We keep hearing the same thing from the machinery dealers who sell to kitchen-worktop and memorial shops: their customers want one five-axis CNC bridge saw that does the whole job on granite and marble. That means straight cuts, 45 degree mitres, sink cut-outs, tap holes and engraved lettering, with parts laid out around the veins of the actual slab. Slabs are up to 3.0 x 1.8 m and up to a tonne. They arrive standing on edge on a forklift, and one person has to get them onto the machine. Thicker stock, up to 120 mm, can come in flat by crane. After a cut, the saw should move the pieces apart by itself, up to 200 kg, so nobody reaches in. Cut sizes should be right within 0.5 mm, and we want rapids over the slab of at least 15 m/min.

The shops already own 400 to 500 mm blades with a 50 mm bore, G1/2 core drills and 8 mm engraving bits, so it has to take those. They have 400 V three-phase with 18 kW to spare, 6 bar air and mains water. Everything gets wet and covered in stone slurry, all day. The dealers have no installation crews: the saw must arrive in one piece, stand on a plain concrete floor without foundations and be cutting the next day. Keep it under 6 tonnes. In use it has to fit a bay of 7 x 5 m with 3.1 m under the beams, operator's controls included.

We expect to sell 120 a year. To leave the dealer a margin, I need it built for about 32,000 euros. How it is made and who makes it is up to you.

## Design

**What the stone asks for**

A 500 blade cutting 125 deep has a half chord of √(250² − 125²) = 217 mm. To run off both ends of a 3.0 x 1.8 m slab it needs 3,433 mm of X and 2,233 mm of Y. I take 3,500 and 2,400. The thickest stock weighs 3.0 x 1.8 x 0.12 x 2,700 = 1,750 kg; I design the table for 25 kN.

**Decisions**

1. **One welded frame carries everything.** Rails on two masonry walls would be cheap, but need foundations and alignment on site. A fixed bridge over a travelling table would put up to 1.75 t of stone, and its loading gear, on slides under the spray. So the table stays put and the bridge moves on two raised ways. Stands of 180 x 180 x 8 tube are tied by 140 x 220 x 10 base beams, on six M20 jack screws. Sawn S235 tube needs no tooling, which serves the price.

2. **The table tips to meet the slab.** It hinges at the front and rises to 85 degrees. Lying flat is the worst case: a 590 kg table (estimated) and a 1,000 kg slab need 1,590 x 9.81 x 0.885 = 13.8 kN m. Two 80 mm cylinders at 12 MPa push 60.3 kN each on a 0.129 m lever, giving 15.6 kN m. Beyond about 70 degrees the slab's weight passes in front of the hinge, so oil feeds both sides of the pistons and counterbalance valves hold them. Three S355 stops bear the slab's edge. If a 60 mm slab rests on the middle one alone, its pin sees 9.8 kN x 80 mm, or 308 MPa at 29.6 mm diameter. S355 yields at about 335, so pins and sockets must grow before release. Flat, 25 kN puts under 30 MPa into the two main joists. The deck is 45 mm plywood, with screw heads 15 mm below the surface to allow overcutting.

3. **Racks for the long axes, a screw for the short one.** A 40 mm ball screw 4 m long whirls below 700 rpm, even with both ends held stiffly; 15 m/min on a 10 mm lead needs 1,500. Module 3 helical racks have no such limit. The spindle's 70 N m on a 450 blade makes a cutting force of 311 N, against 1.8 kN rated on X and 2.0 kN on Y. Both run at 20 m/min.

4. **One motor drives both ends of the bridge.** Two servos would need a second drive and synchronising. One 1.1 kW servo turns 50 mm cross shafts through a 20:1 bevel reducer. If one side takes the whole cutting force, its shaft winds up by 0.06 mm at the pinion. Clamp couplings let the pinions be phased to square the bridge. This also serves the price.

5. **A cast beam, with the carriage hooked over it.** The beam is a ribbed iron box, 300 x 335 mm with walls of 20 to 28 mm. A welded box would need many ribs and long seams; at 120 a year a pattern pays. One rail lies on top and one low on the front, about 300 mm apart, so the overhanging head becomes a push and a pull on two pairs of blocks. The hanging 765 kg (estimated) bends the beam about 0.4 mm at midspan, taking it as hinged on its Y rails.

6. **Z must hold the head and the cut piece.** Head, ram and 200 kg of stone weigh about 755 kg, or 7.4 kN. A 0.85 kW servo through 3:1 and a 40 x 10 screw gives 8.9 kN; its spring-applied brake must hold 7,400 x 0.01 / (2π x 3) = 3.9 N m without power, a rating still to be fixed. The 350 mm stroke leaves the upright spindle nose 209 mm above the deck for drills.

7. **The swivel axis runs close to the blade.** It lies about 41 mm behind the blade, so an upright cut twists it with only 13 N m, and a 45 degree mitre with about 70, against 300 rated. The head's cables and hoses pass through the reducer's 60 mm bore, so C turns ±180 degrees.

8. **A fork holds the spindle on both sides.** A single arm would hang everything on one reducer's bearing. The tilt drive gives 363 N m, enough for the 150 kg cradle even with its centre of mass 247 mm off the axis; its tube reaches only 220 mm.

9. **Two spindles.** The saw motor reaches its full 11 kW at 1,500 rpm, where a 450 blade runs at 35 m/s, and goes on to 6,000 rpm for G1/2 tools. An 8 mm bit at 6,000 rpm makes only 2.5 m/s, so engraving has its own 3.2 kW, 18,000 rpm spindle.

10. **Vacuum pads on the head move the pieces.** A separate handling gantry would repeat axes that the saw already has. Each pad encloses 262 x 132 mm and holds 2.06 kN at 0.6 bar of vacuum, for a 100 kg share; 212 x 132 mm would hold only 1.7 times that weight. Air cylinders with rod locks retract the pads 200 mm.

11. **Keep slurry out.** Each Y rail lies in an oil trough, with its rack just above the oil, under bellows. Bellows cover the X ways, and felt pads oil the pinions. The cabinet doors close on foam seals.

12. **A camera travels with the carriage, on a mast and boom.** Its lens is about 2.1 m above the slab, so seeing all 3.0 m at once takes a 72 degree view.

**Making 120 a year**

- Beam, carriage and ram: sand-cast iron with drafted sides. Beam and ram have one core each, and raised seats that are ground or milled.
- Frame and saddles: sawn or laser-cut S235, welded and stress relieved, then milled, so that welding cannot move the rail seats.
- Fork: laser-cut plate, 25 mm thick in swivel plate and cheeks, welded. Cradle: thick S355 tube, its two lands ground in line after the trunnions are welded on. The front land is 176 mm and the rear 180, so the spindle slides in from behind.
- Most covers, cabinet and console: laser-cut, folded sheet without dedicated tools; stainless for guard and splash hood.
- Blade cover and tilt motor's cap: spun steel; the blade cover is 2 mm thick, to hold a thrown segment.
- Head hood: ABS vacuum formed from 7 mm sheet, with 2 degrees of draft. One mould replaces hours of hand lay-up on each hood.
- Bought: guides, racks, pinions, reducers, servos, spindles, cylinders, power pack and controls.

**From bare frame to first cut**

1. Fit Y rails, racks and blocks to the frame, then cylinders and table.
2. Build the bridge with saddles and cross shafts, and lower it on. The shaft bearings shift on their bolts to set the mesh.
3. Align ram and carriage on the bench, then hang them on the beam.
4. Add the Z screw and C drive, then fork, cradle, spindle, lifters and guard.
5. Fit mast, covers, bellows, three drag chains, cabinet, power pack and console.

For blade changes, four knobs release the guard cover. With the hood off, windows in the ram reach the screw nut.

**Check against the brief**

- Slab 3.0 x 1.8 m: met; travel 3,500 x 2,400. The thickest slabs must lie toward the front for full run-off in Y.
- One-tonne slab loaded on edge: lifting met by calculation, with 13% in hand when flat, before friction; not shown at the stops, whose pins must grow first.
- 120 mm stone: met with a 500 blade, which cuts 140 with the cradle 5 mm clear. Pads and engraver must be up and the water nozzles bent aside. A 450 blade cuts 115, a 400 blade 90.
- 45 degree mitres: met for slabs up to a tonne, about 69 mm thick at full size; a 450 blade has 80 mm of height between rim and guard. 120 mm stock cannot be mitred through. That takes 120 x √2 = 170 mm of blade, where a 500 gives 140: do your customers need this cut, at the price of larger blades and a larger head?
- Cut-outs, tap holes, lettering and the shops' tools: met, except tap holes in the thickest stock, which are missed; over 30 mm stone a core drill may stand out up to 179 mm. Over 120 mm stone only 89 mm is left, too little to drill it through. The guard's knobs reach 15 mm below the nose, so the stands must grow by at least 2 x 120 + 15 − 209 = 46 mm, plus clearance for the drill. Z's reach allows up to 62 mm: it goes down 290, of which a 400 blade needs 213 to meet the deck and 15 to overcut. The ways, bridge, covers, chains and cables have still to be laid out at the new height.
- Layout around veins: the camera's coverage is to be tested.
- Moving 200 kg: met by calculation for smooth stone that covers both pads, with its centre midway between them. To hold twice the weight, as is usual, each pad must enclose at least 2 x 981 N / 0.06 N/mm² = 32,700 mm²; it encloses 34,400, which holds 2.1 times. Missed for pieces smaller than the 292 x 162 mm seal, which no pad fits. Missed too for pieces over 105 kg that are too short for both seals, which span 902 mm: one pad alone holds twice the weight only up to 2,060 / (2 x 9.81) = 105 kg. Both misses stay open: a smaller pad, and a larger one or a closer pair, must be added. Rough faces and off-centre pieces to be tested, because a falling piece could injure someone.
- Within 0.5 mm: to be tested. Rack backlash is 0.12 mm, to which reducer play and shaft wind-up add; beam sag affects depth and, in a 45 degree mitre, shifts the edge by as much, up to 0.4 mm. The controller must correct Z along the beam, and all errors be summed, before release.
- 15 m/min over the slab: met, 20 on X and Y. Z runs at 5.
- 18 kW, 400 V: not shown. Saw, engraver and pump never run together, but the saw's 11 kW, the servos' 5.55 and the 24 V supply's 0.48 make 17.0 before losses. The highest draw has to be worked out. Air and water connect at one service plate.
- Slurry: sealing to be tested over time.
- Under 6 t: met, 5.4 t.
- Bay 7 x 5 x 3.1 m: met. The machine is 5.70 x 3.26 x 2.77 m; the swung-out console makes it about 4.1 m deep. The model has no fence or light barrier yet to keep people from the moving bridge; one must be fitted into the bay.
- One piece: met, but 3.26 m is a wide load by road, whose permits and cost must be settled. No foundations: not met yet. With the thickest slab, a jack screw bears on average (5,400 + 1,750) x 9.81 / 6 = 11.7 kN on its bare 20 mm end. That is 37 MPa, where common floor concrete has a strength of 25, so steel plates must go under the screws. Cutting next day: to be tested.
- 32,000 euros: not costed; a priced parts list is needed before release. The tube frame, single Y motor and tool-free sheet parts serve it.

Other trade-offs: the console must be parked before the bridge uses its full travel. Beyond X ±1,600 the head stands only at quarter turns, which limits diagonal cuts near the slab's ends. This stays open: at 45 degrees a cut 125 deep runs off at 1,500 + 217 x 0.71 = 1,654 mm, so the head must get narrower or the stands move apart. The blade tilts only with pads and engraver raised.

The model that follows still has the low stands. They hold up its release, because your thickest stone could not be drilled through.

design.py (build123d, millimetres) builds the pieces and their assembly, and ends with product, the parts list, where each made piece names the folder of its shop programs. Part 1 of 7:

FILE: design.py
"""Five-axis monoblock bridge saw for stone.

x runs along the bridge, y to the back, z up from the floor. Each piece is drawn about the origin of the unit
that it belongs to (stand, way, saddle, carriage, console), so that mating pieces share their named sizes.
"""
import collections
import copy
import functools
import math

from build123d import *

# ---------------------------------------------------------------- sizes: frame
STAND_X, STAND_Y = 2490, 15             # middle of the right stand
POST, POST_PITCH, TUBE_WALL, TUBE_R = 180, 1450, 8, 12
INNER_X = STAND_X - POST / 2
FOOT_T, POST_TOP, WAY_Z = 20, 1210, 1350
BASE_W, BASE_H, BASE_TOP, BASE_PITCH = 140, 220, 295, 1460
TIE, TIE_TOP, TIE_X = 140, 265, (450, 1690, 2320)
PANEL_T, PANEL_RECESS, PANEL_SLOPE = 6, 60, 140
CORBEL_H, CORBEL_FOOT, CORBEL_ANGLE = 200, 310, 60
LUG_T, LUG_W, LUG_Z = 15, 155, (115, 485)
GRATING_X, GRATING_W, GRATING_L = 2025, 730, 1310
WAY_Y, BEAM_HALF, BED_HALF, BED_T, BED_LAND = 270, 1420, 1580, 25, 5
BED_TOP = WAY_Z + BED_T
BED_JOINT, BED_HOLD_PITCH = 760, 380   # two bars, butt-welded before the seats are milled through both
END_T, CAP_HALF, CAP_TOP, CAP_DEPTH = 20, 157, 1512, 50
JOINT_Y = 980
Y_BELLOWS_HALF, Y_BELLOWS_TOP = 144, 1485

# ---------------------------------------------------------------- sizes: table
TABLE_L, TABLE_W, DECK_TOP, DECK_T, TABLE_TUBE, TABLE_WALL = 3300, 2000, 480, 45, 100, 6
FRAME_TOP = DECK_TOP - DECK_T
FRAME_UNDER = FRAME_TOP - TABLE_TUBE
BOARDS, BOARD_GAP = 7, 13
BOARD_PITCH = (TABLE_L + BOARD_GAP) / BOARDS
JOIST_W, HINGE_X, BEARER_Y = 140, 770, 330
EDGE_JOIST_X = (TABLE_L - JOIST_W) / 2
PIN_D, BUSH_D, EYE_W, EYE_R, CLEVIS_T, CLEVIS_REACH = 40, 46, 60, 42, 25, 60
CLEVIS_HALF = EYE_W / 2 + 1 + CLEVIS_T
HINGE_PAD_T, HINGE_PLATE_T = 20, 20
BASE_FRONT = STAND_Y - (BASE_PITCH + BASE_W) / 2
HINGE_Y, HINGE_Z = BASE_FRONT - HINGE_PAD_T - HINGE_PLATE_T - CLEVIS_REACH, 215
BARREL_Y, BARREL_Z = STAND_Y + (BASE_PITCH - BASE_W) / 2 - CLEVIS_REACH, 140
ROD_Y, ROD_Z = -370, FRAME_UNDER - CLEVIS_REACH
TILT_LENGTH = math.hypot(BARREL_Y - ROD_Y, BARREL_Z - ROD_Z)
TILT_LEAN = math.degrees(math.atan2(BARREL_Y - ROD_Y, ROD_Z - BARREL_Z))
TILT_BORE, TILT_ROD, TILT_STROKE = 80, 45, 635   # the pistons bottom at 85 degrees
SOCKET_W, SOCKET_BORE, SOCKET_PLATE, SOCKET_Z = 54, 30, (100, 10), (FRAME_UNDER + 5, FRAME_TOP - 5)
STOP_D, STOP_PIN, STOP_TOP = 50, 85, DECK_TOP + 57

# ---------------------------------------------------------------- sizes: guides and gearing
RAIL_W, RAIL_H, RAIL_PITCH, GUIDE_H, BLOCK_W, BLOCK_L = 34, 29, 80, 55, 70, 112   # size 35 profile rail, square block
SEAT_W, HOLD_D = 40, 6.6   # a milled seat, one wall of which is its rail's shoulder, and the holes that hold a piece on the mill
TOOTH_PITCH, MODULE, HELIX, RACK, RACK_PITCH = 10, 3, 19.53, 29, 160  # module 3 helical rack
BACKLASH, PRESSURE = 0.12, math.atan(math.tan(math.radians(20)) / math.cos(math.radians(HELIX)))   # 20 degrees across the teeth
HALF_TOOTH = (TOOTH_PITCH - BACKLASH) / 4
Y_TEETH, X_TEETH, PINION_W = 40, 30, 32
Y_PINION_R, X_PINION_R = (n * TOOTH_PITCH / math.tau for n in (Y_TEETH, X_TEETH))
Y_RATIO, X_RATIO, Z_RATIO, C_RATIO, A_RATIO, LEAD = 20, 10, 3, 100, 121, 10
Y_RAIL_X, Y_RAIL_L, Y_RACK_X, Y_RACK_L, RACK_SEAT = -50, 2960, 30, 2560, 30
Y_PITCH_Z = BED_TOP + RACK_SEAT + RACK - MODULE
SHAFT_D, SHAFT_Z, SHAFT_FROM, SHAFT_L = 50, Y_PITCH_Z + Y_PINION_R, 182, 2430
Y_STROKE, X_STROKE, Z_RANGE = 2400, 3500, (-290, 60)   # Z takes a blade of 300 or more through the slab; the controller stops each at the deck
LIFT_STROKE, SIDE_STROKE = 200, 175   # raised, pads and engraver clear a 140 slab under a 500 blade
TRIP, OVERRUN = 5, 15   # past the end of a stroke: its switch trips, then its buffer is met

# ---------------------------------------------------------------- sizes: bridge
BRIDGE_Y, BRIDGE_HALF, BRIDGE_D, BRIDGE_Z, BRIDGE_WALL, BRIDGE_END = 185, 2320, 300, (1365, 1700), 20, 45
BEAM_PAD_T, BEAM_PAD_W, SOLE_LAND, SOLE_SEAT = 10, 70, 5, -102   # the saddles' faces for the beam and for the guide blocks are milled after welding
CAST_HALF = BRIDGE_HALF - BEAM_PAD_T
BRIDGE_FRONT, BRIDGE_BACK, PAD_H = BRIDGE_Y - BRIDGE_D / 2, BRIDGE_Y + BRIDGE_D / 2, 5
TOP_RAIL_Y, LOW_RAIL_Z, X_RAIL_L, X_RACK_L = 75, 1420, 4160, 4000
TOP_SEAT, LOW_SEAT = BRIDGE_Z[1] + PAD_H, BRIDGE_FRONT - PAD_H
X_DRIVE_X, X_DRIVE_Y = 170, 222
X_PITCH_Y = X_DRIVE_Y + X_PINION_R
WINDOW_D, WINDOW_Z, WINDOW_PITCH = 150, 1570, 450
SADDLE_HALF, SADDLE_T, SADDLE_END_T, SADDLE_TOP, Y_BLOCK_Y, Y_SWITCH_Y = 240, 25, 12, 1590, 170, 80
SADDLE_Z, SADDLE_IN, SADDLE_OUT, COVER_OUT = BED_TOP + GUIDE_H, BRIDGE_HALF - STAND_X, (58, 78), 135
X_BELLOWS_Y, X_BELLOWS_Z, PLEAT, X_PLEATS, Y_PLEATS = (-40, 340), (1334, 1788), 28, 66, 46
X_TRAY_Y, X_TRAY_Z, X_TRAY_X, TRAY_H = (360, 510), 1712, (-2560, 2980), 72
Y_TRAY_X, Y_TRAY_Y, Y_TRAY_Z = (2800, 2980), (-650, 445), 1290
CHAIN_H, CHAIN_R, CHAIN_PITCH, Y_CHAIN_BEND, X_CHAIN_BEND = 70, 145, 66, -510, -1392
SPLASH_X, SPLASH_Y, SPLASH_Z, SPLASH_ROOF, SPLASH_T, SPLASH_R = -2255, (-545, -78), (1318, 1556), 115, 3, 9
FLAP_X, FLAP_Z, FLAP_T, FLAP_DRAPE, FLAP_KNEE, FLAP_LAP, FLAP_CLAMP = -2326, (490, 1308), 4, 10, 1190, 60, 24

# ---------------------------------------------------------------- sizes: carriage and ram, x from the C axis
CARRIAGE_X, CARRIAGE_HALF, CARRIAGE_T, ARM_T, COVER_HALF = -25, 310, 35, 40, 350
CARRIAGE_BACK, ARM_UNDER = LOW_SEAT - GUIDE_H, TOP_SEAT + GUIDE_H
CARRIAGE_FRONT, CARRIAGE_TOP, CARRIAGE_UNDER = CARRIAGE_BACK - CARRIAGE_T, ARM_UNDER + ARM_T, 1365
X_BLOCK_X, Z_RAIL_X, Z_BLOCK_Z = 220, 125, (1535, 1715)
RAM_SEAT = CARRIAGE_FRONT - GUIDE_H
RAM_BACK, RAM_D, RAM_HALF, RAM_WALL, RAM_Z, RAM_DRAFT, PLATE_T = RAM_SEAT - PAD_H, 200, 168, 20, (1400, 2080), 2, 25
RAM_FLANGE, RAM_FLANGE_H, RAM_SHOULDER, RAM_SLOT_Z, FOOT_PLATE_T, C_PILOT = 186, 40, 3, (1570, 2030), 24.5, (252, 2.5)
RAM_FRONT, RAM_TOP, RAM_FOOT = RAM_BACK - RAM_D, RAM_Z[1] + PLATE_T, RAM_Z[0] - FOOT_PLATE_T + C_PILOT[1]
SCREW_Y, SCREW_END, NUT_Z, NUT_WAY, PLANETARY_L = -178, 1555, (1660, 1710), 98, 85
STOOL_H, STOOL_SUNK, STOOL_D, RETAINER_T = 80, 50, 96, 6   # the thrust bearing lies inside the ram, which keeps the Z motor under the hood
HOOD_RIM, HOOD_FRONT, HOOD_UNDER, HOOD_WALL, HOOD_STAY_Y, HOOD_STAY_Z = -75, -390, 1290, 4.1, -210, (1610, 1950)   # the wall is what the draw leaves of a 7 sheet
HOOD_LOBES = ((257, 2315, 0, 230, 70), (215, 2422, 2, 262, 95))   # half width, top, set back, crown radius, edge radius
HOOD_BLEND, RELIEF_H, RELIEF_HALF, RELIEF_WAIST, RELIEF_Z = 12, 12, 152, 85, (1335, 1595, 1895, 2165)   # the raised I on the hood's front
MAST, MAST_X, MAST_Y, MAST_TOP, MAST_TURN, MAST_FOOT_T = 60, -125, 150, 2650, -2, 12
CAMERA_HALF, CAMERA_Y, CAMERA_Z, CAMERA_T, CAMERA_BEVEL, CAMERA_BODY, LENS_X = 130, (-1175, -1045), (MAST_TOP - MAST, 2761), 5, 28, 84, 70   # from the mast's axis
BOX_X, BOX_Y, BOX_Z, BOX_SIZE = -275, 130, 2018, (160, 195, 130)
BOARD_SIZE, BOARD_HOLES, BOARD_LIFT = (110, 130), (96, 116), 14
X_CHAIN_TOP, Z_CHAIN_Y, Z_CHAIN_TOP = 2112, -35, 2675

# ---------------------------------------------------------------- sizes: head, x from the C axis
C_Y, C_FACE, C_MOTOR_X, CABLE_BORE = -225, 1288, -82, 60
A_Y, A_Z, SPINDLE_Z = -20, 933, 893
FORK_TOP, FORK_IN, FORK_Y, CHEEK_Y, CHEEK_UNDER = 1250, 150, (-335, 200), (-198, 130), 817
FORK_OUT, FORK_UNDER, TRUNNION_END, TRUNNION_D, A_BORE = FORK_IN + PLATE_T, FORK_TOP - PLATE_T, FORK_IN - 1, 120, 160
TRUNNION_PILOT = (40, 5)
CRADLE_D, CRADLE_Y = 210, (-232, 200)   # its underside is 145 above the rim of a 500 blade
SPINDLE_SEATS, SPINDLE_LAND, LAND_TAPER, CRADLE_BORE, PLUG_D = (176, 180), 45, 3, 178, 50   # the spindle bears on a land at each end only
BLADE_D, BLADE_BORE, BLADE_T, BLADE_Y, FLANGE_D, FLANGE_T = 450, 50, 3, -265, 160, 24
GUARD_T, GUARD_Y, GUARD_UNDER, GUARD_R = 3, -308, 848, 274
GUARD_LINE = ((280, GUARD_UNDER), (280, 1030), (125, 1168), (-145, 1168), (-406, 943), (-406, GUARD_UNDER))
FASCIA_X, FASCIA_Z, HOSE_AT = (-385, 234), (1174, 1254), (-290, 1204)
LASER_AT, LASER_DIP, LASER_ARM, LASER_W, LASER_FOOT, LASER_BRACKET_T = (226, 1138), 40, 36, 30, (192, 240), 4
LEFT_OUT, RIGHT_OUT, LEFT_UNDER, RIGHT_UNDER, CURTAIN_UNDER, SHEET = -390, 513, 826, 837, 728, 2
MOTOR_CAP_D, MOTOR_CAP_L = 210, 76
LIFTER_X, LIFTER_HALF, LIFTER_BACK, LIFTER_Z, LIFTER_T = 305, 125, 310, (860, 1235), 10
LIFTER_FACE, SPACER, SLIDE_T, SLIDE_L = CHEEK_Y[1] + 20, 30, 78, LIFT_STROKE + 80
PAD_Y, PAD_TOP, PAD_SIZE, PAD_T, LEFT_DROP, RIGHT_DROP = LIFTER_FACE + SPACER + SLIDE_T / 2, 818, (300, 170), 20, 184, 78   # a pad holds twice its 100 kg share
SIDE_X, SIDE_Y, SIDE_SLIDE_X, CARRIER_Z, SLEEVE_HALF, SIDE_TOP = 408, -115, 285, (770, 790), 75, 970
SIDE_RAIL_Y, SIDE_RAIL_Z, SIDE_RAIL_L, SIDE_BLOCK_Z, SIDE_CYLINDER_W = CHEEK_Y[1] + 1, 1036, 400, (892, 1005), 96
CARRIER_T = CARRIER_Z[1] - CARRIER_Z[0]

# ---------------------------------------------------------------- sizes: cabinet and console
CABINET_X, CABINET_Y, CABINET_Z, DOOR_X = (2590, 3040), (-830, 310), (140, 1190), 2990
SIDE_DOOR_Y, SIDE_DOOR_Z, GEAR_X = (-720, 250), (200, 1150), 2620
FRONT_OPENING, DOOR_LAP, REBATE, GASKET = (2710, 2947, 170, 1160), 45, 9, 12   # a shut door squeezes its gasket by a quarter
SHELF_Y = (-720, 200, 400, 700)
ARM_X, ARM_Y, ARM_FOOT, ARM_Z, ARM_L, ARM_ANGLE, ARM_TUBE = 2745, -1000, 1330, 1845, 750, 170, 80
CONSOLE_TOP, CONSOLE_TURN, CONSOLE_HALF, CONSOLE_FACE, CONSOLE_D, CONSOLE_LEAN = 1560, -41, 255, 500, 130, 15
CONSOLE_H = CONSOLE_FACE * math.cos(math.radians(CONSOLE_LEAN))
CONSOLE_RAKE = CONSOLE_FACE * math.sin(math.radians(CONSOLE_LEAN))
DESK_Y, DESK_Z = -CONSOLE_D / 2 - CONSOLE_RAKE + 10, -CONSOLE_H - 70
BUTTON_PITCH, BUTTON_ROWS = 48, (-385, -440)

# ---------------------------------------------------------------- materials and finishes
S235, S355, DC01, C45, IRON = "mild steel S235", "structural steel S355", "steel DC01", "steel C45", "cast iron"
INOX, ALU, BRONZE = "stainless steel 304", "aluminium 6061-T6", "phosphor bronze"
GREY, RED, MAROON, CREAM, PUTTY = "#cdd2d6 paint", "#cf1118 paint", "#701618 paint", "#e4e2dc paint", "#b0b3aa paint"
BLACK, BLACK_PLASTIC, STEEL, BRUSHED, ZINC = "#202022 paint", "#1b1b1d plastic", "steel", "stainless steel", "zinc steel"
FABRIC, BLUE, WHITE_PLASTIC, EARTH, OIL_LINE = "#8f969e plastic", "#2a32b4 plastic", "#d6d8da plastic", "#9ab82a plastic", "#c8a030 plastic"

# ---------------------------------------------------------------- sketches and features
X, Y, Z = "X", "Y", "Z"
RIGHT, LEFT, BACK, FRONT, UP, DOWN = (1, 0, 0), (-1, 0, 0), (0, 1, 0), (0, -1, 0), (0, 0, 1), (0, 0, -1)
BOTH, HERE, HALF_TURN = (-1, 1), [Location()], [Location(), Rot(0, 0, 180)]
PITCH = {3: 0.5, 4: 0.7, 5: 0.8, 6: 1, 8: 1.25, 10: 1.5, 12: 1.75, 16: 2, 20: 2.5}
PIPE_D, PIPE_PITCH = 20.955, 1.814   # ISO 228 G1/2
SWITCH_L, SWITCH_GAP = 50, 2   # a proximity switch from its lock nut to its tip, and on to its target
CLEARANCE = {3: 3.4, 4: 4.5, 5: 5.5, 6: 6.6, 8: 9, 10: 11, 12: 13.5, 16: 17.5}


def outline(*points):
    """A closed sketch. A third number at a point rounds that corner, or chamfers it if negative."""
    corners, edges = [], []
    for before, point, after in zip(points[-1:] + points[:-1], points, points[1:] + points[:1]):
        at, size = Vector(*point[:2]), point[2] if len(point) > 2 else 0
        back, on = (Vector(*before[:2]) - at).normalized(), (Vector(*after[:2]) - at).normalized()
        half = math.radians(back.get_angle(on)) / 2
        reach = size / math.tan(half) if size > 0 else -size
        corners.append((at + back * reach, at + on * reach))
        if size > 0:
            crown = at + (back + on).normalized() * (size / math.sin(half) - size)
            edges.append(Edge.make_three_point_arc(corners[-1][0], crown, corners[-1][1]))
        elif size < 0:
            edges.append(Edge.make_line(*corners[-1]))
    edges += [Edge.make_line(a[1], b[0]) for a, b in zip(corners, corners[1:] + corners[:1]) if (a[1] - b[0]).length > 1e-6]
    face = Face(Wire.combine(edges)[0])
    return face if face.normal_at().Z > 0 else -face


def rect(u0, u1, v0, v1, r=0):
    return outline((u0, v0, r), (u1, v0, r), (u1, v1, r), (u0, v1, r))


def oblong(w, h, r=0, at=(0, 0)):
    return rect(at[0] - w / 2, at[0] + w / 2, at[1] - h / 2, at[1] + h / 2, r)


def disc(d, at=(0, 0)):
    return Face(Wire.make_circle(d / 2, Plane.XY.shift_origin(at)))


def polar(r, degrees, at=(0, 0)):
    return at[0] + r * math.cos(math.radians(degrees)), at[1] + r * math.sin(math.radians(degrees))


def ring_of(d, count, start=0, at=(0, 0)):
    return [polar(d / 2, start + 360 * k / count, at) for k in range(count)]


def hexagon(across_flats, at=(0, 0)):
    return outline(*ring_of(across_flats / math.cos(math.pi / 6), 6, 0, at))


def row(pitch, count):
    return [(k - (count - 1) / 2) * pitch for k in range(count)]


def mirrored(*half):
    """The points of one half, and their mirror images in turn."""
    return (*half, *[(-u, *rest) for u, *rest in half[::-1]])


def strip(t, *points, r=None):
    """The section of a folded sheet: the points lie on one face, and the metal is to the left of their run."""
    r, run = r or t, [Vector(*p) for p in points]
    lefts = [Vector(a.Y - b.Y, b.X - a.X).normalized() for a, b in zip(run, run[1:])]
    near, far = [], []
    for at, a, b in zip(run, lefts[:1] + lefts, lefts + lefts[-1:]):
        turn, across = a.cross(b).Z, at + (a + b) * (t / (1 + a.dot(b)))
        radii = (0, 0) if abs(turn) < 1e-9 else (r + t, r) if turn > 0 else (r, r + t)
        near.append((at.X, at.Y, radii[0]))
        far.append((across.X, across.Y, radii[1]))
    return outline(*near, *far[::-1])


def pad(axis, start, end, *sketches, mode=Mode.ADD, taper=0):
    """Extrudes sketches between two levels. Along X they are drawn in (y, z), along Y in (x, z), along Z in (x, y)."""
    plane, way = {X: (Plane.YZ, 1), Y: (Plane.XZ, -1), Z: (Plane.XY, 1)}.get(axis, (axis, 1)) if isinstance(axis, str) else (Plane(axis), 1)
    plane = plane.offset(way * start)
    extrude([plane * s for s in sketches], amount=abs(end - start), dir=plane.z_dir * math.copysign(1, way * (end - start)), taper=taper, mode=mode)


def cut(axis, start, end, *sketches):
    pad(axis, start, end, *sketches, mode=Mode.SUBTRACT)


def turned(axis, *profile, at=(0, 0), mode=Mode.ADD):
    """Revolves a profile of (radius, level) about the axis that passes through at."""
    origin, radial, along = {X: ((0, *at), BACK, RIGHT), Y: ((at[0], 0, at[1]), RIGHT, BACK), Z: ((*at, 0), RIGHT, UP)}[axis]
    plane = Plane(origin, x_dir=radial, z_dir=Vector(radial).cross(Vector(along)))
    revolve(plane * outline(*profile), axis=Axis(origin, along), mode=mode)


def hollow(axis, start, end, w, h, wall=TUBE_WALL, r=TUBE_R, at=(0, 0)):
    """A length of rectangular hollow section."""
    pad(axis, start, end, oblong(w, h, r, at))
    cut(axis, start, end, oblong(w - 2 * wall, h - 2 * wall, r - wall, at))


def seat(point, way, across=None):
    return Location(Plane(point, x_dir=across, z_dir=way))


def within(frames, *places):
    return [frame * place for frame in frames for place in places]


def thread(male, d, start, end, pitch=None):
    return {"male": male, "d": d, "pitch": pitch or PITCH[d], "from": list(start), "to": list(end)}


# ---------------------------------------------------------------- pieces and screws
PIECES = {}


def piece(make, **entry):
    make = functools.cache(make)
    make.title = make.__name__[5:].replace("_", " ").capitalize()
    make.entry = PIECES[make.title] = entry
    return make


def made(material, finish):
    return lambda make: piece(make, folder=make.__name__[5:], material=material, finish=finish)


def bought(name, finish, grams, material="steel", **more):
    return lambda make: piece(make, bought=name, finish=finish, grams=grams, material=material, **more)


CAP, BUTTON, HEX, SET = "ISO4762", "ISO7380", "ISO4017", "ISO4026"
SCREW_NAMES = {CAP: "Cap screw", BUTTON: "Button screw", HEX: "Hex bolt", SET: "Set screw"}
CAP_HEADS = {3: (5.5, 2.5), 4: (7, 3), 5: (8.5, 4), 6: (10, 5), 8: (13, 6), 10: (16, 8), 12: (18, 10), 16: (24, 14)}   # head, key
BUTTON_HEADS = {5: (9.5, 2.75, 3), 6: (10.5, 3.3, 4), 8: (14, 4.4, 5)}   # head, height, key
LOCK_NUTS = {5: (8, 4.7, 6.2), 6: (10, 5.2, 7), 8: (13, 6.8, 9.2)}   # across flats, thread, height


@functools.cache
def make_screw(kind, m, length):
    shank = ((0, -length), (m / 2, -length, -0.6), (m / 2, 0))
    with BuildPart() as p:
        if kind == CAP:
            d, key = CAP_HEADS[m]
            turned(Z, *shank, (d / 2, 0), (d / 2, m, -m / 10), (0, m))
            cut(Z, 0.45 * m, m, hexagon(key))
        elif kind == BUTTON:
            d, h, key = BUTTON_HEADS[m]
            turned(Z, *shank, (d / 2, 0), (d / 2, 0.15 * h), (0.43 * d, 0.55 * h), (0.26 * d, h), (0, h))
            cut(Z, 0.4 * h, h, hexagon(key))
        elif kind == HEX:
            turned(Z, *shank, (0, 0))
            pad(Z, 0, 0.625 * m, hexagon(1.5 * m))
        else:
            turned(Z, *shank, (0, 0))
            cut(Z, -m / 2, 0, hexagon(m / 2))
    return p.part


@functools.cache
def make_nut(m):
    flats, body, height = LOCK_NUTS[m]
    with BuildPart() as p:
        pad(Z, 0, body, hexagon(flats))
        pad(Z, body, height, disc(flats - 0.6))
        cut(Z, 0, height, disc(m))
    return p.part


class Nut:
    """The nylon-insert nuts of one pattern of screws."""

    def __init__(self, m):
        self.title, self.length = f"Lock nut M{m}", 2 * m


class Screws:
    """A pattern of like screws: they come from way, seat at the points, and pass grip of clearance hole before their thread.

    Metal thinner than the screw gets a lock nut behind it. Screws in tapped holes are set with thread locker.
    """

    def __init__(self, kind, m, length, grip, way, points, nut=False):
        self.kind, self.m, self.length, self.grip, self.nut = kind, m, length, grip, Nut(m) if nut else None
        self.title = f"{SCREW_NAMES[kind]} M{m}x{length}"
        self.places = [seat(point, way) for point in points]
        self.reach = length + 2 * PITCH[m]

    def at(self, *frames):
        moved = copy.copy(self)
        moved.places = within(frames, *self.places)
        return moved

    def bore(self, *profile):
        """Sinks a hole of this (radius, depth) profile at each screw."""
        tool = Solid.revolve(Plane.XZ * outline(*[(r, -depth) for r, depth in profile]), 360, Axis.Z)
        add([place * tool for place in self.places], mode=Mode.SUBTRACT)

    def clear(self, sunk=0, d=None):
        """Clearance holes, with counterbores if the heads are sunk."""
        r = CLEARANCE[self.m] / 2
        head = ((d / 2, 0), (d / 2, -sunk)) if sunk else ()
        self.bore((0, self.grip), (r, self.grip), (r, 0), *head, (0, -sunk))

    def tap(self, through=0):
        """Tapped holes: blind, with room for the tap's lead, or through so much metal."""
        r, core, end = self.m / 2, (self.m - PITCH[self.m]) / 2, self.reach + 2 * PITCH[self.m]
        floor = ((r, self.grip + through), (0, self.grip + through)) if through else ((r, self.reach), (core, self.reach), (core, end), (0, end))
        self.bore((0, self.grip), (r, self.grip), *floor)

    def threads(self, through=0):
        levels = (self.grip, self.grip + through if through else self.reach)
        return [thread(False, self.m, *[(place * Pos(0, 0, -depth)).position for depth in levels]) for place in self.places]


# ================================================================ guides, racks and motors (bought)
GUIDE = "linear guide, size 35 profile rail with ball blocks"
HELICAL = f"module {MODULE}, helix {HELIX} degrees, hardened and ground"


def rail_section(play=0):
    half = RAIL_W / 2 + play
    return outline(*mirrored((half, 0), (half, 9), (half - 5, 13), (half - 5, 18 - play), (half, 22 - play), (half, RAIL_H + play, -2)))


def rail_screws(length):
    return Screws(CAP, 8, 30, 17, UP, [(0, y, 17) for y in row(RAIL_PITCH, int(length / RAIL_PITCH + 0.5))])


def block_screws(grip):
    return Screws(CAP, 8, grip + 10, grip, UP, [(x, y, GUIDE_H + grip) for x in (-25, 25) for y in (-25, 25)])


def rail(length):
    with BuildPart() as p:
        pad(Y, -length / 2, length / 2, rail_section())
        rail_screws(length).clear(sunk=12, d=14)
    return p.part


def guide_block():
    with BuildPart() as p:
        pad(Y, -40, 40, rect(-BLOCK_W / 2, BLOCK_W / 2, 7.5, GUIDE_H))
        pad(Y, -BLOCK_L / 2, BLOCK_L / 2, rect(1 - BLOCK_W / 2, BLOCK_W / 2 - 1, 8, GUIDE_H - 2, -3))   # ball returns and wipers
        cut(Y, -BLOCK_L / 2, BLOCK_L / 2, rail_section(0.05))
        block_screws(SADDLE_T).tap()
    return p.part


BLOCK_THREADS = block_screws(SADDLE_T).threads()
Y_RAIL_SCREWS, X_RAIL_SCREWS, Z_RAIL_SCREWS, SIDE_RAIL_SCREWS = map(rail_screws, (Y_RAIL_L, X_RAIL_L, RAM_Z[1] - RAM_Z[0], SIDE_RAIL_L))


@bought(GUIDE, STEEL, 18600)
def make_y_rail():
    return rail(Y_RAIL_L)


@bought(GUIDE, STEEL, 26200)
def make_x_rail():
    return rail(X_RAIL_L)


@bought(GUIDE, STEEL, 4270)
def make_z_rail():
    return rail(RAM_Z[1] - RAM_Z[0])


@bought(GUIDE, STEEL, 2500)
def make_side_rail():
    return rail(SIDE_RAIL_L)


@bought(GUIDE, STEEL, 1500, threads=BLOCK_THREADS)
def make_guide_block():
    return guide_block()


def rack(length, screws, sunk):
    """Along y, teeth up, the pitch line at z = 0."""
    skew, count = RACK / 2 * math.tan(math.radians(HELIX)), round(length / TOOTH_PITCH) + 3
    flank = mirrored(*[(up * math.tan(PRESSURE) - HALF_TOOTH, up) for up in (-1.25 * MODULE, MODULE)])
    teeth = [(y + u - skew, v) for y in row(TOOTH_PITCH, count) for u, v in flank]
    with BuildPart() as p:
        side = Plane.YZ.offset(-RACK / 2) * outline(*teeth, (teeth[-1][0], MODULE - RACK), (teeth[0][0], MODULE - RACK))
        extrude(side, amount=math.hypot(RACK, 2 * skew), dir=(RACK, 2 * skew, 0))
        pad(Z, -RACK, RACK, oblong(2 * RACK, length), mode=Mode.INTERSECT)
        screws.clear(sunk=sunk, d=14)
    return p.part


def keyed_bore(d, key_w, key_h):
    """A bore with its DIN 6885 keyway at +v."""
    return disc(d), rect(-key_w / 2, key_w / 2, 0, d / 2 + key_h)


def involute_teeth(teeth, start):
    """A pinion's section, with the middle of one tooth at this angle."""
    r = teeth * TOOTH_PITCH / math.tau

    def half_angle(q):
        lean = math.acos(r * math.cos(PRESSURE) / q)
        return math.degrees(HALF_TOOTH / r + math.tan(PRESSURE) - PRESSURE - math.tan(lean) + lean)

    radii, rim = [r + up * MODULE for up in (-1, -0.6, 0, 0.5, 1)], []
    for middle in (start + 360 * k / teeth for k in range(teeth)):
        rim += [[polar(r - 1.25 * MODULE, middle - half_angle(radii[0])), *[polar(q, middle - half_angle(q)) for q in radii]],
                [*[polar(q, middle + half_angle(q)) for q in radii[::-1]], polar(r - 1.25 * MODULE, middle + half_angle(radii[0]))]]
    flanks = [Edge.make_spline([Vector(*q) for q in flank]) for flank in rim]
    return Face(Wire([edge for a, b in zip(flanks, flanks[1:] + flanks[:1]) for edge in (a, Edge.make_line(a @ 1, b @ 0))]))


def pinion(teeth, bore, hub_d, hub_end, set_screw):
    """About x, with a tooth pointing down in its middle plane."""
    with BuildPart() as p:
        twist = 360 * PINION_W * math.tan(math.radians(HELIX)) / (teeth * TOOTH_PITCH)
        face = involute_teeth(teeth, -90 - twist / 2)
        add(Solid.extrude_linear_with_rotation(Plane.YZ.offset(-PINION_W / 2) * face, (0, 0, 0), (PINION_W, 0, 0), twist))
        pad(X, 0, hub_end, disc(hub_d))
        cut(X, -60, 60, *bore)
        set_screw.tap(through=set_screw.length + 1)
    return p.part


def key(w, h, length):
    """DIN 6885 A, along x, standing on z = 0."""
    with BuildPart() as p:
        pad(Z, 0, h, oblong(length, w, w / 2))
    return p.part


SERVO_FACES = {130: (110, 145, 22), 110: (95, 130, 19)}   # square: pilot, bolt circle and shaft of the IEC servo flange
SERVO_FLANGE, SERVO_SHAFT = 12, 40


def servo_screws(size, spacer=0, length=25):
    return Screws(CAP, 8, length, SERVO_FLANGE + spacer, UP, [(*at, SERVO_FLANGE) for at in ring_of(SERVO_FACES[size][1], 4, 45)])


def servo_case(size, length, socket=None):
    """Flange on z = 0, shaft pointing down; the encoder cap on top, power and feedback sockets toward +y."""
    pilot, _, shaft = SERVO_FACES[size]
    with BuildPart() as p:
        pad(Z, 0, SERVO_FLANGE, oblong(size, size, -6))
        pad(Z, SERVO_FLANGE, length - 35, oblong(size, size, -0.31 * size))
        turned(Z, (0, -4), (pilot / 2 - 0.02, -4, -0.8), (pilot / 2 - 0.02, 0), (0.35 * size, 0), (0.35 * size, length, 8), (0, length))
        pad(Y, 0, size / 2 + 18, disc(30, (0, socket or length - 62)), disc(20, (0, length - 20)))
        turned(Z, (0, -4), (shaft / 2 + 0.05, -4), (shaft / 2 + 0.05, 24), (0.26 * size + 0.5, 24), (0.26 * size + 0.5, length - 59), (0, length - 59), mode=Mode.SUBTRACT)
        servo_screws(size).clear()
    return p.part


def servo_rotor(size, length):
    r = SERVO_FACES[size][2] / 2
    with BuildPart() as p:
        turned(Z, (0, -SERVO_SHAFT), (r, -SERVO_SHAFT, -1), (r, 24.1), (0.26 * size, 24.1), (0.26 * size, length - 59.1), (0, length - 59.1))
        cut(Z, -SERVO_SHAFT, -8, rect(r - 2, r, -r, r))   # driving flat
    return p.part


def input_hub(size, d, length):
    """A reducer's input, which takes the servo's shaft; z = 0 is the servo's flange."""
    r = SERVO_FACES[size][2] / 2
    with BuildPart() as p:
        turned(Z, (0, -length), (d / 2, -length), (d / 2, -10, -1), (0, -10))
        cut(Z, -SERVO_SHAFT - 1, -10, disc(2 * r))
        pad(Z, -SERVO_SHAFT - 1, -10, rect(r - 2, r + 1, -r * 0.7, r * 0.7))
    return p.part


def input_seat(frame, size, d, length):
    """Cuts the pilot recess and the input's room into a reducer's case."""
    cut(frame, -5, 0, disc(SERVO_FACES[size][0]))
    cut(frame, -9.9, 0, disc(SERVO_FACES[size][2] + 4))
    cut(frame, -length - 0.1, -9.9, disc(d + 0.1))


PLANETARY_PILOT, PLANETARY_SCREWS = 110, ring_of(145, 4)
PLANETARY_INPUT = Pos(0, 0, PLANETARY_L)


def planetary_case(screws):
    """Output flange on z = 0, with its pilot under it."""
    with BuildPart() as p:
        pilot = PLANETARY_PILOT / 2 - 0.02
        turned(Z, (0, -6), (pilot, -6, -1), (pilot, 0), (85, 0), (85, 12), (58, 12), (58, PLANETARY_L), (0, PLANETARY_L))
        pad(Z, PLANETARY_L - 20, PLANETARY_L, oblong(130, 130, -6))
        input_seat(PLANETARY_INPUT, 130, 50, 45)
        turned(Z, (0, -6), (22.55, -6), (22.55, 14.9), (45.5, 14.9), (45.5, PLANETARY_L - 45), (0, PLANETARY_L - 45), mode=Mode.SUBTRACT)
        servo_screws(130).at(PLANETARY_INPUT).tap(through=20)
        screws.clear()
    return p.part


def planet_carrier(*shaft):
    turned(Z, *shaft, (22.5, -6), (22.5, 15), (45, 15), (45, PLANETARY_L - 45.2), (0, PLANETARY_L - 45.2))


PLANETARY_THREADS = servo_screws(130).at(PLANETARY_INPUT).threads(through=20)


def buffer(length):
    """Its stud points down from z = 0."""
    with BuildPart() as p:
        turned(Z, (0, -12), (5, -12, -0.6), (5, 0), (12, 0), (12, length - 40), (18, length - 40), (18, length, 6), (0, length))
    return p.part


@bought("inductive proximity switch M12x1, 4 mm range, 24 V PNP, with lock nut", "nickel", 60, "brass", threads=[thread(True, 12, (0, 0, 0), (0, 0, -48), 1)])
def make_proximity_switch():
    with BuildPart() as p:
        turned(Z, (0, -SWITCH_L), (6, -SWITCH_L, -0.6), (6, 10), (3, 10), (3, 16), (0, 16))
        pad(Z, 0, 4, hexagon(17))
    return p.part


@made(S235, GREY)
def make_switch_bracket():
    """Its leg is welded to the frame; the switch stands in its shelf, tip up."""
    with BuildPart() as p:
        pad(X, -20, 20, strip(5, (18, 5), (-BRACKET_REACH, 5), (-BRACKET_REACH, -BRACKET_LEG)))
        cut(Z, 0, 5, disc(12))
    return p.part


BRACKET_REACH, BRACKET_LEG, TIP_UP = 30, 95, Rot(180, 0, 0)
CABLE_HOLE, LIFTER_HOLE, CHEEK_HOLE, TRAY_SLOT = 25, 40, 70, (110, 60, 25)


def cable_bush(hole, length):
    with BuildPart() as p:
        r = hole / 2 + 0.25
        turned(Z, (r - 2, -length), (r, -length, -0.8), (r, 0), (r + 2.5, 0), (r + 2.5, 2, -0.8), (r - 2, 2, 1))
    return p.part


@bought(f"ribbed rubber cable bush for a {CABLE_HOLE} hole", BLACK_PLASTIC, 2, "rubber EPDM")
def make_cable_bush():
    return cable_bush(CABLE_HOLE, 7)


@bought(f"ribbed rubber cable bush for a {LIFTER_HOLE} hole, long", BLACK_PLASTIC, 7, "rubber EPDM")
def make_lifter_bush():
    return cable_bush(LIFTER_HOLE, LIFTER_FACE - CHEEK_Y[1] + 2)


@bought(f"ribbed rubber cable bush for a {CHEEK_HOLE} hole, long", BLACK_PLASTIC, 16, "rubber EPDM")
def make_cheek_bush():
    return cable_bush(CHEEK_HOLE, PLATE_T + 2)


@bought("oval ribbed rubber cable bush for a {} x {} slot".format(*TRAY_SLOT), BLACK_PLASTIC, 9, "rubber EPDM")
def make_tray_bush():
    w, h, r = TRAY_SLOT
    with BuildPart() as p:
        pad(Z, -7, 0, oblong(w + 0.5, h + 0.5, r + 0.25))
        pad(Z, 0, 2, oblong(w + 6, h + 6, r + 3))
        cut(Z, -7, 2, oblong(w - 4, h - 4, r - 2))
    return p.part


OILER_L, OILER_H, OILER_PORT = 52, 44, 45
OILER_SCREWS = Screws(CAP, 5, 55, OILER_H, UP, [(x, 0, OILER_H) for x in (18, 32)])


@bought("felt-pad oiler for module 3 pinions, 4 mm oil line", "aluminium", 90, "aluminium")
def make_pinion_oiler():
    """Its felt wipes the tooth tips at x = 0, and the pinion carries the oil to its rack."""
    with BuildPart() as p:
        pad(Z, 0, OILER_H, rect(8, OILER_L, -10, 10, 2))
        pad(Z, 12, OILER_H, rect(0.3, 8, -8, 8))
        OILER_SCREWS.clear()
    return p.part


# ================================================================ base and stands: one weldment
STANDS = [Pos(STAND_X, STAND_Y), Pos(-STAND_X, STAND_Y) * Rot(0, 0, 180)]
SIDES = [Pos(side * STAND_X, WAY_Y) for side in (1, -1)]
WAYS = [Pos(STAND_X, WAY_Y), Pos(-STAND_X, WAY_Y) * Rot(0, 0, 180)]   # +x points outward
WAY_ENDS = within(SIDES, *HALF_TURN)                                   # +y points to the end
CORNERS = within([Pos(side * STAND_X, STAND_Y) for side in (1, -1)], *[turn * Pos(0, -POST_PITCH / 2) for turn in HALF_TURN])
BASE_BEAMS = [Pos(0, STAND_Y) * turn * Pos(0, -BASE_PITCH / 2) for turn in HALF_TURN]
LUGS = [Pos(side * INNER_X, STAND_Y + end * (BASE_PITCH + BASE_W + LUG_T) / 2) * Rot(0, 0, 90 - 90 * side) for side in BOTH for end in BOTH]
STAND_BACK, PANEL_HALF = STAND_Y + (POST_PITCH + POST) / 2, (POST_PITCH - POST) / 2
CORBELS = [Pos(side * STAND_X, STAND_BACK, POST_TOP - CORBEL_H) for side in BOTH]
CORBEL_SLOPE = Pos(0, CORBEL_FOOT) * Rot(90 - CORBEL_ANGLE, 0, 0)
JACK_SCREWS = Screws(HEX, 20, 60, 40, UP, [(0, -124, 60)])
MIDDLE_JACKS = Screws(HEX, 20, 45, 25, UP, [(0, -100, 45)])
WEDGE_SCREWS = Screws(BUTTON, 6, 10, 3, RIGHT, [(POST / 2 + 3, BEAM_HALF - 18, z) for z in (1245, 1315)])
WEDGE_SCREWS.places += Screws(BUTTON, 6, 10, 3, LEFT, [(-POST / 2 - 3, BEAM_HALF - 18, z) for z in (1245, 1315)]).places
JOINT_PLATES = [Pos(0, JOINT_Y) * turn for turn in HALF_TURN]
JOINT_SCREWS = Screws(BUTTON, 6, 10, 3, RIGHT, [(POST / 2 + 3, y, 1280) for y in (-60, 60)])


@made(S235, GREY)
def make_foot_plate():
    with BuildPart() as p:
        pad(Z, 0, FOOT_T, rect(-100, 100, -156, 105, 8))
        JACK_SCREWS.tap(through=FOOT_T)
    return p.part


@made(S235, GREY)
def make_middle_foot():
    with BuildPart() as p:
        pad(Z, 0, FOOT_T, rect(-70, 70, -135, 80, 8))
        MIDDLE_JACKS.tap(through=FOOT_T)
    return p.part


@made(S235, GREY)
def make_middle_leg():
    with BuildPart() as p:
        hollow(Z, FOOT_T, BASE_TOP - BASE_H, TABLE_TUBE, TABLE_TUBE)
    return p.part


@made(S235, GREY)
def make_post():
    with BuildPart() as p:
        hollow(Z, FOOT_T, POST_TOP, POST, POST)
    return p.part


@made(S235, GREY)
def make_sill():
    with BuildPart() as p:
        hollow(Y, -PANEL_HALF, PANEL_HALF, POST, POST, at=(0, TIE_TOP - POST / 2))
    return p.part


@made(S235, GREY)
def make_base_beam():
    with BuildPart() as p:
        hollow(X, -INNER_X, INNER_X, BASE_W, BASE_H, wall=10, r=15, at=(0, BASE_TOP - BASE_H / 2))
    return p.part


@made(S235, GREY)
def make_base_tie():
    with BuildPart() as p:
        half = (BASE_PITCH - BASE_W) / 2
        hollow(Y, -half, half, TIE, TIE, at=(0, TIE_TOP - TIE / 2))
    return p.part


@made(S235, GREY)
def make_inner_panel():
    with BuildPart() as p:
        edge = 16 - POST / 2
        flat, half = edge + PANEL_RECESS, PANEL_HALF - 0.01
        pad(Z, TIE_TOP, POST_TOP, strip(PANEL_T, (edge, half - 2.4), (flat, half - PANEL_SLOPE), (flat, PANEL_SLOPE - half), (edge, 2.4 - half), r=8))
    return p.part


@made(S235, GREY)
def make_outer_panel():
    with BuildPart() as p:
        pad(X, POST / 2 - 20, POST / 2 - 20 + PANEL_T, rect(-PANEL_HALF, PANEL_HALF, TIE_TOP, POST_TOP))
    return p.part


@made(S235, GREY)
def make_top_beam():
    with BuildPart() as p:
        hollow(Y, -BEAM_HALF, BEAM_HALF, POST, WAY_Z - POST_TOP, wall=10, r=15, at=(0, (WAY_Z + POST_TOP) / 2))
        WEDGE_SCREWS.at(*HALF_TURN).tap(through=10)
        JOINT_SCREWS.at(*JOINT_PLATES).tap(through=10)
    return p.part


@made(S235, GREY)
def make_corbel():
    with BuildPart() as p:
        hollow(Y, 0, 700, POST, CORBEL_H, at=(0, CORBEL_H / 2))
        cut(CORBEL_SLOPE, -300, 0, rect(-POST, POST, -100, 600))
    return p.part


@made(S235, GREY)
def make_corbel_cap():
    with BuildPart() as p:
        pad(Z, -PANEL_T, 0, rect(4 - POST / 2, POST / 2 - 4, 4, CORBEL_H / math.cos(math.radians(CORBEL_ANGLE)) - 6, 6))
    return p.part


@made(S235, GREY)
def make_lifting_lug():
    with BuildPart() as p:
        low, high = LUG_Z
        pad(Y, -LUG_T / 2, LUG_T / 2, outline((0, low), (0, high), (-110, high, 70), (-LUG_W, 350, 60), (-LUG_W, low, 8)))
        cut(Y, -LUG_T, LUG_T, disc(45, (-78, 390)))
    return p.part


@bought("hot-dip galvanised steel grating 1310 x 730 x 30", "#77797a paint", 30000)
def make_grating():
    with BuildPart() as p:
        pad(Z, TIE_TOP, BASE_TOP, oblong(GRATING_W, GRATING_L))
        cut(Z, TIE_TOP, BASE_TOP, *[oblong(55, 95, at=(x, y)) for x in row(60, 12) for y in row(100, 13)])
    return p.part


# ================================================================ Y ways
Y_RAIL_SEAT, Y_RACK_SEAT = Pos(Y_RAIL_X, 0, BED_TOP), Pos(Y_RACK_X, 0, Y_PITCH_Z)
BED_SEATS = (Y_RAIL_X + (RAIL_W - SEAT_W) / 2, Y_RACK_X + (SEAT_W - RACK_SEAT) / 2)
Y_RACK_SCREWS = Screws(CAP, 8, 55, 42, UP, [(0, y, -14) for y in row(RACK_PITCH, 16)])
END_SCREWS = Screws(CAP, 12, 45, END_T, BACK, [(x, BED_HALF + END_T, WAY_Z + BED_T / 2) for x in row(60, 3)])
CAP_SCREWS = Screws(BUTTON, 6, 16, 3, RIGHT, [(CAP_HALF, BED_HALF + END_T / 2, 1420)])
CAP_SCREWS.places += Screws(BUTTON, 6, 16, 3, LEFT, [(-CAP_HALF, BED_HALF + END_T / 2, 1420)]).places
Y_BUFFER, Y_BUFFER_L = (SADDLE_OUT[1], 1432), BED_HALF - SADDLE_HALF - Y_STROKE // 2 - OVERRUN   # outside the rack, where the cheek backs the saddle's end


def y_bellows_screws(y, way):
    return Screws(BUTTON, 5, 10, 2, way, [(x, y + 2 * way[1], Y_BELLOWS_TOP + 10) for x in (-100, 100)])


Y_END_BELLOWS_SCREWS = y_bellows_screws(BED_HALF, FRONT)


def rail_bed(start, end):
    """The seats of rail and rack are milled on the welded and stress-relieved frame; the land between them is their shoulder."""
    with BuildPart() as p:
        pad(Y, start, end, rect(-POST / 2, POST / 2, WAY_Z, BED_TOP + BED_LAND))
        cut(Z, BED_TOP, BED_TOP + BED_LAND, *[oblong(SEAT_W, 2 * BED_HALF, at=(x, 0)) for x in BED_SEATS])
        cut(Z, WAY_Z, BED_TOP + BED_LAND, *[disc(HOLD_D, (sum(BED_SEATS) / 2, y)) for y in row(BED_HOLD_PITCH, 8)])
        Y_RAIL_SCREWS.at(Y_RAIL_SEAT).tap()
        Y_RACK_SCREWS.at(Y_RACK_SEAT).tap()
        END_SCREWS.at(*HALF_TURN).tap()
    return p.part


@made(S235, STEEL)
def make_rail_bed():
    return rail_bed(-BED_HALF, BED_JOINT)


@made(S235, STEEL)
def make_rail_bed_end():
    return rail_bed(BED_JOINT, BED_HALF)


@made(S235, GREY)
def make_trough_wall():
    """Keeps the oil bath round the rail, with the end plates bedded in sealant; the hump at each end trips a limit switch."""
    with BuildPart() as p:
        trip = Y_STROKE / 2 + Y_SWITCH_Y + TRIP
        top = mirrored((BED_HALF, WAY_Z + 4), (BED_HALF, 1392), (trip + 130, 1392), (trip + 130, 1402), (trip, 1402), (trip - 5, 1392))
        pad(X, POST / 2, POST / 2 + 8, outline(*top))
    return p.part


@made(S235, STEEL)
def make_rack_seat():
    with BuildPart() as p:
        under = MODULE - RACK
        pad(Y, -Y_RACK_L / 2, Y_RACK_L / 2, rect(-RACK_SEAT / 2, RACK_SEAT / 2, under - RACK_SEAT, under))
        Y_RACK_SCREWS.clear()
    return p.part


@bought(f"rack {RACK} x {RACK} x {Y_RACK_L}, {HELICAL}", STEEL, 14500)
def make_y_rack():
    return rack(Y_RACK_L, Y_RACK_SCREWS, 20)


@made(S235, RED)
def make_way_end_plate():
    """Tapped for a buffer on either side, so that one plate serves all four ends."""
    with BuildPart() as p:
        pad(Y, BED_HALF, BED_HALF + END_T, rect(3 - CAP_HALF, CAP_HALF - 3, WAY_Z, CAP_TOP - 5, 8))
        END_SCREWS.clear()
        CAP_SCREWS.tap()
        Y_END_BELLOWS_SCREWS.tap(through=END_T)
        cut(Y, BED_HALF, BED_HALF + END_T, *[disc(10, (side * Y_BUFFER[0], Y_BUFFER[1])) for side in BOTH])
    return p.part


@bought(f"polyurethane end buffer 36 x {Y_BUFFER_L} on a steel stem, M10", BLACK_PLASTIC, 400, threads=[thread(True, 10, (0, 0, 0), (0, 0, -12))])
def make_y_buffer():
    return buffer(Y_BUFFER_L)


@made(DC01, RED)
def make_end_cap():
    with BuildPart() as p:
        face, lip, r = BED_HALF + CAP_DEPTH, BED_HALF - 4, 6
        pad(Z, WAY_Z, CAP_TOP - r - 3, strip(3, *mirrored((CAP_HALF, lip), (CAP_HALF, face)), r=r))
        pad(X, r + 3 - CAP_HALF, CAP_HALF - r - 3, strip(3, (face, WAY_Z), (face, CAP_TOP), (lip, CAP_TOP), r=r))
        pad(Z, CAP_TOP - 3, CAP_TOP, rect(3.3 - CAP_HALF, CAP_HALF - 3.3, lip, face - r - 3))
        for side in BOTH:
            pad(X, side * CAP_HALF, side * (CAP_HALF - 3), rect(lip, face - r - 3, WAY_Z, CAP_TOP - 3.3))
        CAP_SCREWS.clear()
    return p.part

@made(DC01, RED)
def make_wedge_cover():
    """Closes the end of the top beam with a face at 45 degrees."""
    with BuildPart() as p:
        half, foot, length = POST / 2 + 3, (BEAM_HALF + 6, POST_TOP), 186
        pad(seat((0, *foot), (0, 1, 1), LEFT), 0, length, strip(3, *mirrored((-half, 6.01), (-half, 0))))
        root = polar(6, 135, foot)
        tip = polar(length, 45, root)
        wing = outline(root, tip, (tip[0] - 3, WAY_Z - 1), (BEAM_HALF - 36, WAY_Z - 1, 4), (BEAM_HALF - 36, root[1], 4))
        for side in BOTH:
            pad(X, side * half, side * (half - 3), wing)
        WEDGE_SCREWS.clear()
    return p.part


@made(DC01, RED)
def make_joint_plate():
    with BuildPart() as p:
        pad(X, POST / 2, POST / 2 + 3, rect(-90, 90, POST_TOP, WAY_Z - 2, 4))
        JOINT_SCREWS.clear()
    return p.part


# ================================================================ tilting table
HINGES = [Pos(side * HINGE_X, HINGE_Y, HINGE_Z) for side in BOTH]
BARREL_PINS = [Pos(side * HINGE_X, BARREL_Y, BARREL_Z) for side in BOTH]
ROD_PINS = [Pos(side * HINGE_X, ROD_Y, ROD_Z) for side in BOTH]
CYLINDERS = [pin * Rot(TILT_LEAN, 0, 0) for pin in BARREL_PINS]
CLEVIS = [Pos(side * (CLEVIS_HALF - CLEVIS_T / 2), 0, 0) for side in BOTH]
TABLE_RAILS = [turn * Pos(0, (TABLE_TUBE - TABLE_W) / 2) for turn in HALF_TURN]
DECK_BOARDS = [Pos(x, 0) for x in row(BOARD_PITCH, BOARDS)]
DECK_SCREWS = Screws(BUTTON, 8, 35, 25, UP, [(x, end * (TABLE_W - TABLE_TUBE) / 2, FRAME_TOP + 25) for x in (-150, 150) for end in BOTH])
KEEPER_SCREW = Screws(CAP, 10, 25, 6, RIGHT, [(CLEVIS_HALF + 6, 0, 0)])
OUTER_BEARER_X = (EDGE_JOIST_X + HINGE_X) / 2
HINGE_BOLTS = Screws(CAP, 12, 35, HINGE_PLATE_T, FRONT, [(x, CLEVIS_REACH, z) for x in (-74, 74) for z in (-38, 38)])
BASE_BACK, SOCKET_AT = STAND_Y + (BASE_PITCH + BASE_W) / 2, (0, -(TABLE_W + SOCKET_W) / 2 - SOCKET_PLATE[1])
STOP_SOCKETS = [Pos(x, 0) for x in row(HINGE_X, 3)]
STOP_HOLDERS = [Pos(x - GRATING_X, BASE_BACK - TABLE_W / 2, -250) * Rot(0, 0, 180) for x in row(150, 3)]   # behind the left walkway
TABLE_SWITCH = Pos(HINGE_X, BASE_BACK + BRACKET_REACH, FRAME_UNDER - SWITCH_GAP - SWITCH_L)   # made while a joist lies on its rest
END_SWITCH = (70, 0, 125 + TILT_STROKE)
TILT_CYLINDER = f"hydraulic cylinder {TILT_BORE}/{TILT_ROD} x {TILT_STROKE}, 16 MPa, cushioned, with counterbalance valves and end-of-stroke switch"


def table_tube(axis, half, w, wall=TABLE_WALL):
    hollow(axis, -half, half, w, TABLE_TUBE, wall=wall, r=1.5 * wall, at=(0, FRAME_TOP - TABLE_TUBE / 2))


@made(S235, RED)
def make_table_rail():
    with BuildPart() as p:
        table_tube(X, TABLE_L / 2, TABLE_TUBE, TUBE_WALL)
        DECK_SCREWS.at(*within([TABLE_RAILS[0].inverse()], *DECK_BOARDS)).tap(through=TUBE_WALL)
    return p.part


@made(S235, RED)
def make_table_joist():
    with BuildPart() as p:
        table_tube(Y, TABLE_W / 2 - TABLE_TUBE, JOIST_W)
    return p.part


@made(S235, RED)
def make_middle_bearer():
    with BuildPart() as p:
        table_tube(X, HINGE_X - JOIST_W / 2, TABLE_TUBE)
    return p.part


@made(S235, RED)
def make_outer_bearer():
    with BuildPart() as p:
        table_tube(X, (EDGE_JOIST_X - HINGE_X - JOIST_W) / 2, TABLE_TUBE)
    return p.part


@made(S235, RED)
def make_stop_socket():
    """Takes a slab stop while the table is tipped; its hole goes through, and drains."""
    with BuildPart() as p:
        half = SOCKET_W / 2
        pad(Z, *SOCKET_Z, Pos(*SOCKET_AT) * outline(*mirrored((half, -half, 18), (half, half))))
        cut(Z, *SOCKET_Z, disc(SOCKET_BORE, SOCKET_AT))
    return p.part


@made(S235, RED)
def make_socket_plate():
    with BuildPart() as p:
        w, t = SOCKET_PLATE
        pad(Y, -TABLE_W / 2 - t, -TABLE_W / 2, rect(-w / 2, w / 2, *SOCKET_Z, 3))
    return p.part


@made(S355, ZINC)
def make_slab_stop():
    """Dropped into a socket of the table, it stands above the deck and bears the slab's lower edge."""
    with BuildPart() as p:
        shoulder, pin = SOCKET_Z[1], SOCKET_BORE / 2 - 0.2
        turned(Z, (0, shoulder - STOP_PIN), (pin, shoulder - STOP_PIN, -2), (pin, shoulder), (STOP_D / 2, shoulder), (STOP_D / 2, STOP_TOP, -2), (0, STOP_TOP), at=SOCKET_AT)
    return p.part


@made("plywood", "pine")
def make_deck_board():
    with BuildPart() as p:
        pad(Z, FRAME_TOP, DECK_TOP, oblong(BOARD_PITCH - BOARD_GAP, TABLE_W))
        DECK_SCREWS.clear(sunk=20, d=18)   # the heads lie below the blade's overcut
    return p.part


@made(S235, GREY)
def make_table_rest():
    with BuildPart() as p:
        hollow(Z, BASE_TOP, FRAME_UNDER, TABLE_TUBE, TABLE_TUBE)
    return p.part


@made(S235, GREY)
def make_hinge_pad():
    with BuildPart() as p:
        pad(Y, CLEVIS_REACH + HINGE_PLATE_T, BASE_FRONT - HINGE_Y, rect(-95, 95, BASE_TOP - BASE_H - HINGE_Z, BASE_TOP - HINGE_Z, 5))
        HINGE_BOLTS.tap(through=HINGE_PAD_T)
    return p.part


@made(S235, MAROON)
def make_hinge_plate():
    with BuildPart() as p:
        pad(Y, CLEVIS_REACH, CLEVIS_REACH + HINGE_PLATE_T, oblong(175, 115, 10))
        HINGE_BOLTS.clear()
    return p.part


@made(S355, MAROON)
def make_clevis_lug():
    with BuildPart() as p:
        pad(X, -CLEVIS_T / 2, CLEVIS_T / 2, outline((CLEVIS_REACH, -45), (CLEVIS_REACH, 45), (-45, 45, 44), (-45, -45, 44)))
        cut(X, -CLEVIS_T, CLEVIS_T, disc(PIN_D))
    return p.part


@made(S235, RED)
def make_knuckle_plate():
    with BuildPart() as p:
        pad(Z, FRAME_UNDER - HINGE_Z - HINGE_PLATE_T, FRAME_UNDER - HINGE_Z, rect(-104, 104, -TABLE_W / 2 - HINGE_Y, 70, 6))
    return p.part


@made(S355, MAROON)
def make_knuckle():
    with BuildPart() as p:
        top = FRAME_UNDER - HINGE_Z - HINGE_PLATE_T
        pad(X, -EYE_W / 2, EYE_W / 2, outline((45, top), (-45, top), (-45, -45, 44), (45, -45, 44)))
        cut(X, -EYE_W, EYE_W, disc(BUSH_D))
    return p.part


@made(BRONZE, "bronze")
def make_hinge_bush():
    with BuildPart() as p:
        inner, outer = PIN_D / 2 + 0.045, BUSH_D / 2 + 0.04   # the bore closes by the press fit
        turned(X, (inner, -EYE_W / 2, -0.5), (outer, -EYE_W / 2, -0.8), (outer, EYE_W / 2, -0.8), (inner, EYE_W / 2, -0.5))
    return p.part


@made("alloy steel 42CrMo4", "blackened steel")
def make_clevis_pin():
    with BuildPart() as p:
        r = PIN_D / 2 - 0.02
        turned(X, (0, -CLEVIS_HALF - 10), (27, -CLEVIS_HALF - 10, -1), (27, -CLEVIS_HALF), (r, -CLEVIS_HALF), (r, CLEVIS_HALF, -1), (0, CLEVIS_HALF))
        KEEPER_SCREW.tap()
    return p.part


@made(S235, "blackened steel")
def make_pin_keeper():
    with BuildPart() as p:
        pad(X, CLEVIS_HALF, CLEVIS_HALF + 6, disc(54))
        KEEPER_SCREW.clear()
    return p.part


@bought(TILT_CYLINDER, BLACK, 19000)
def make_tilt_barrel():
    with BuildPart() as p:
        pad(X, -EYE_W / 2, EYE_W / 2, disc(2 * EYE_R), rect(-30, 30, 0, 70))
        turned(Z, (0, 68), (47.5, 68, -4), (47.5, 860, -3), (0, 860))
        pad(Z, 100, 170, rect(40, 85, -25, 25, 3))   # counterbalance valves
        pad(X, 42, END_SWITCH[0], disc(22, END_SWITCH[1:]))
        turned(Z, (0, 88), (TILT_BORE / 2, 88), (TILT_BORE / 2, 150 + TILT_STROKE), (TILT_ROD / 2 + 0.05, 150 + TILT_STROKE), (TILT_ROD / 2 + 0.05, 860), (0, 860), mode=Mode.SUBTRACT)
        cut(X, -EYE_W, EYE_W, disc(PIN_D + 0.04))
    return p.part


@bought(TILT_CYLINDER, "chrome", 14000)
def make_tilt_rod():
    with BuildPart() as p:
        turned(Z, (0, 100), (TILT_BORE / 2 - 0.05, 100), (TILT_BORE / 2 - 0.05, 150), (TILT_ROD / 2, 150), (TILT_ROD / 2, TILT_LENGTH - 25), (0, TILT_LENGTH - 25))
        pad(X, -EYE_W / 2, EYE_W / 2, disc(2 * EYE_R, (0, TILT_LENGTH)))
        cut(X, -EYE_W, EYE_W, disc(PIN_D + 0.04, (0, TILT_LENGTH)))
    return p.part
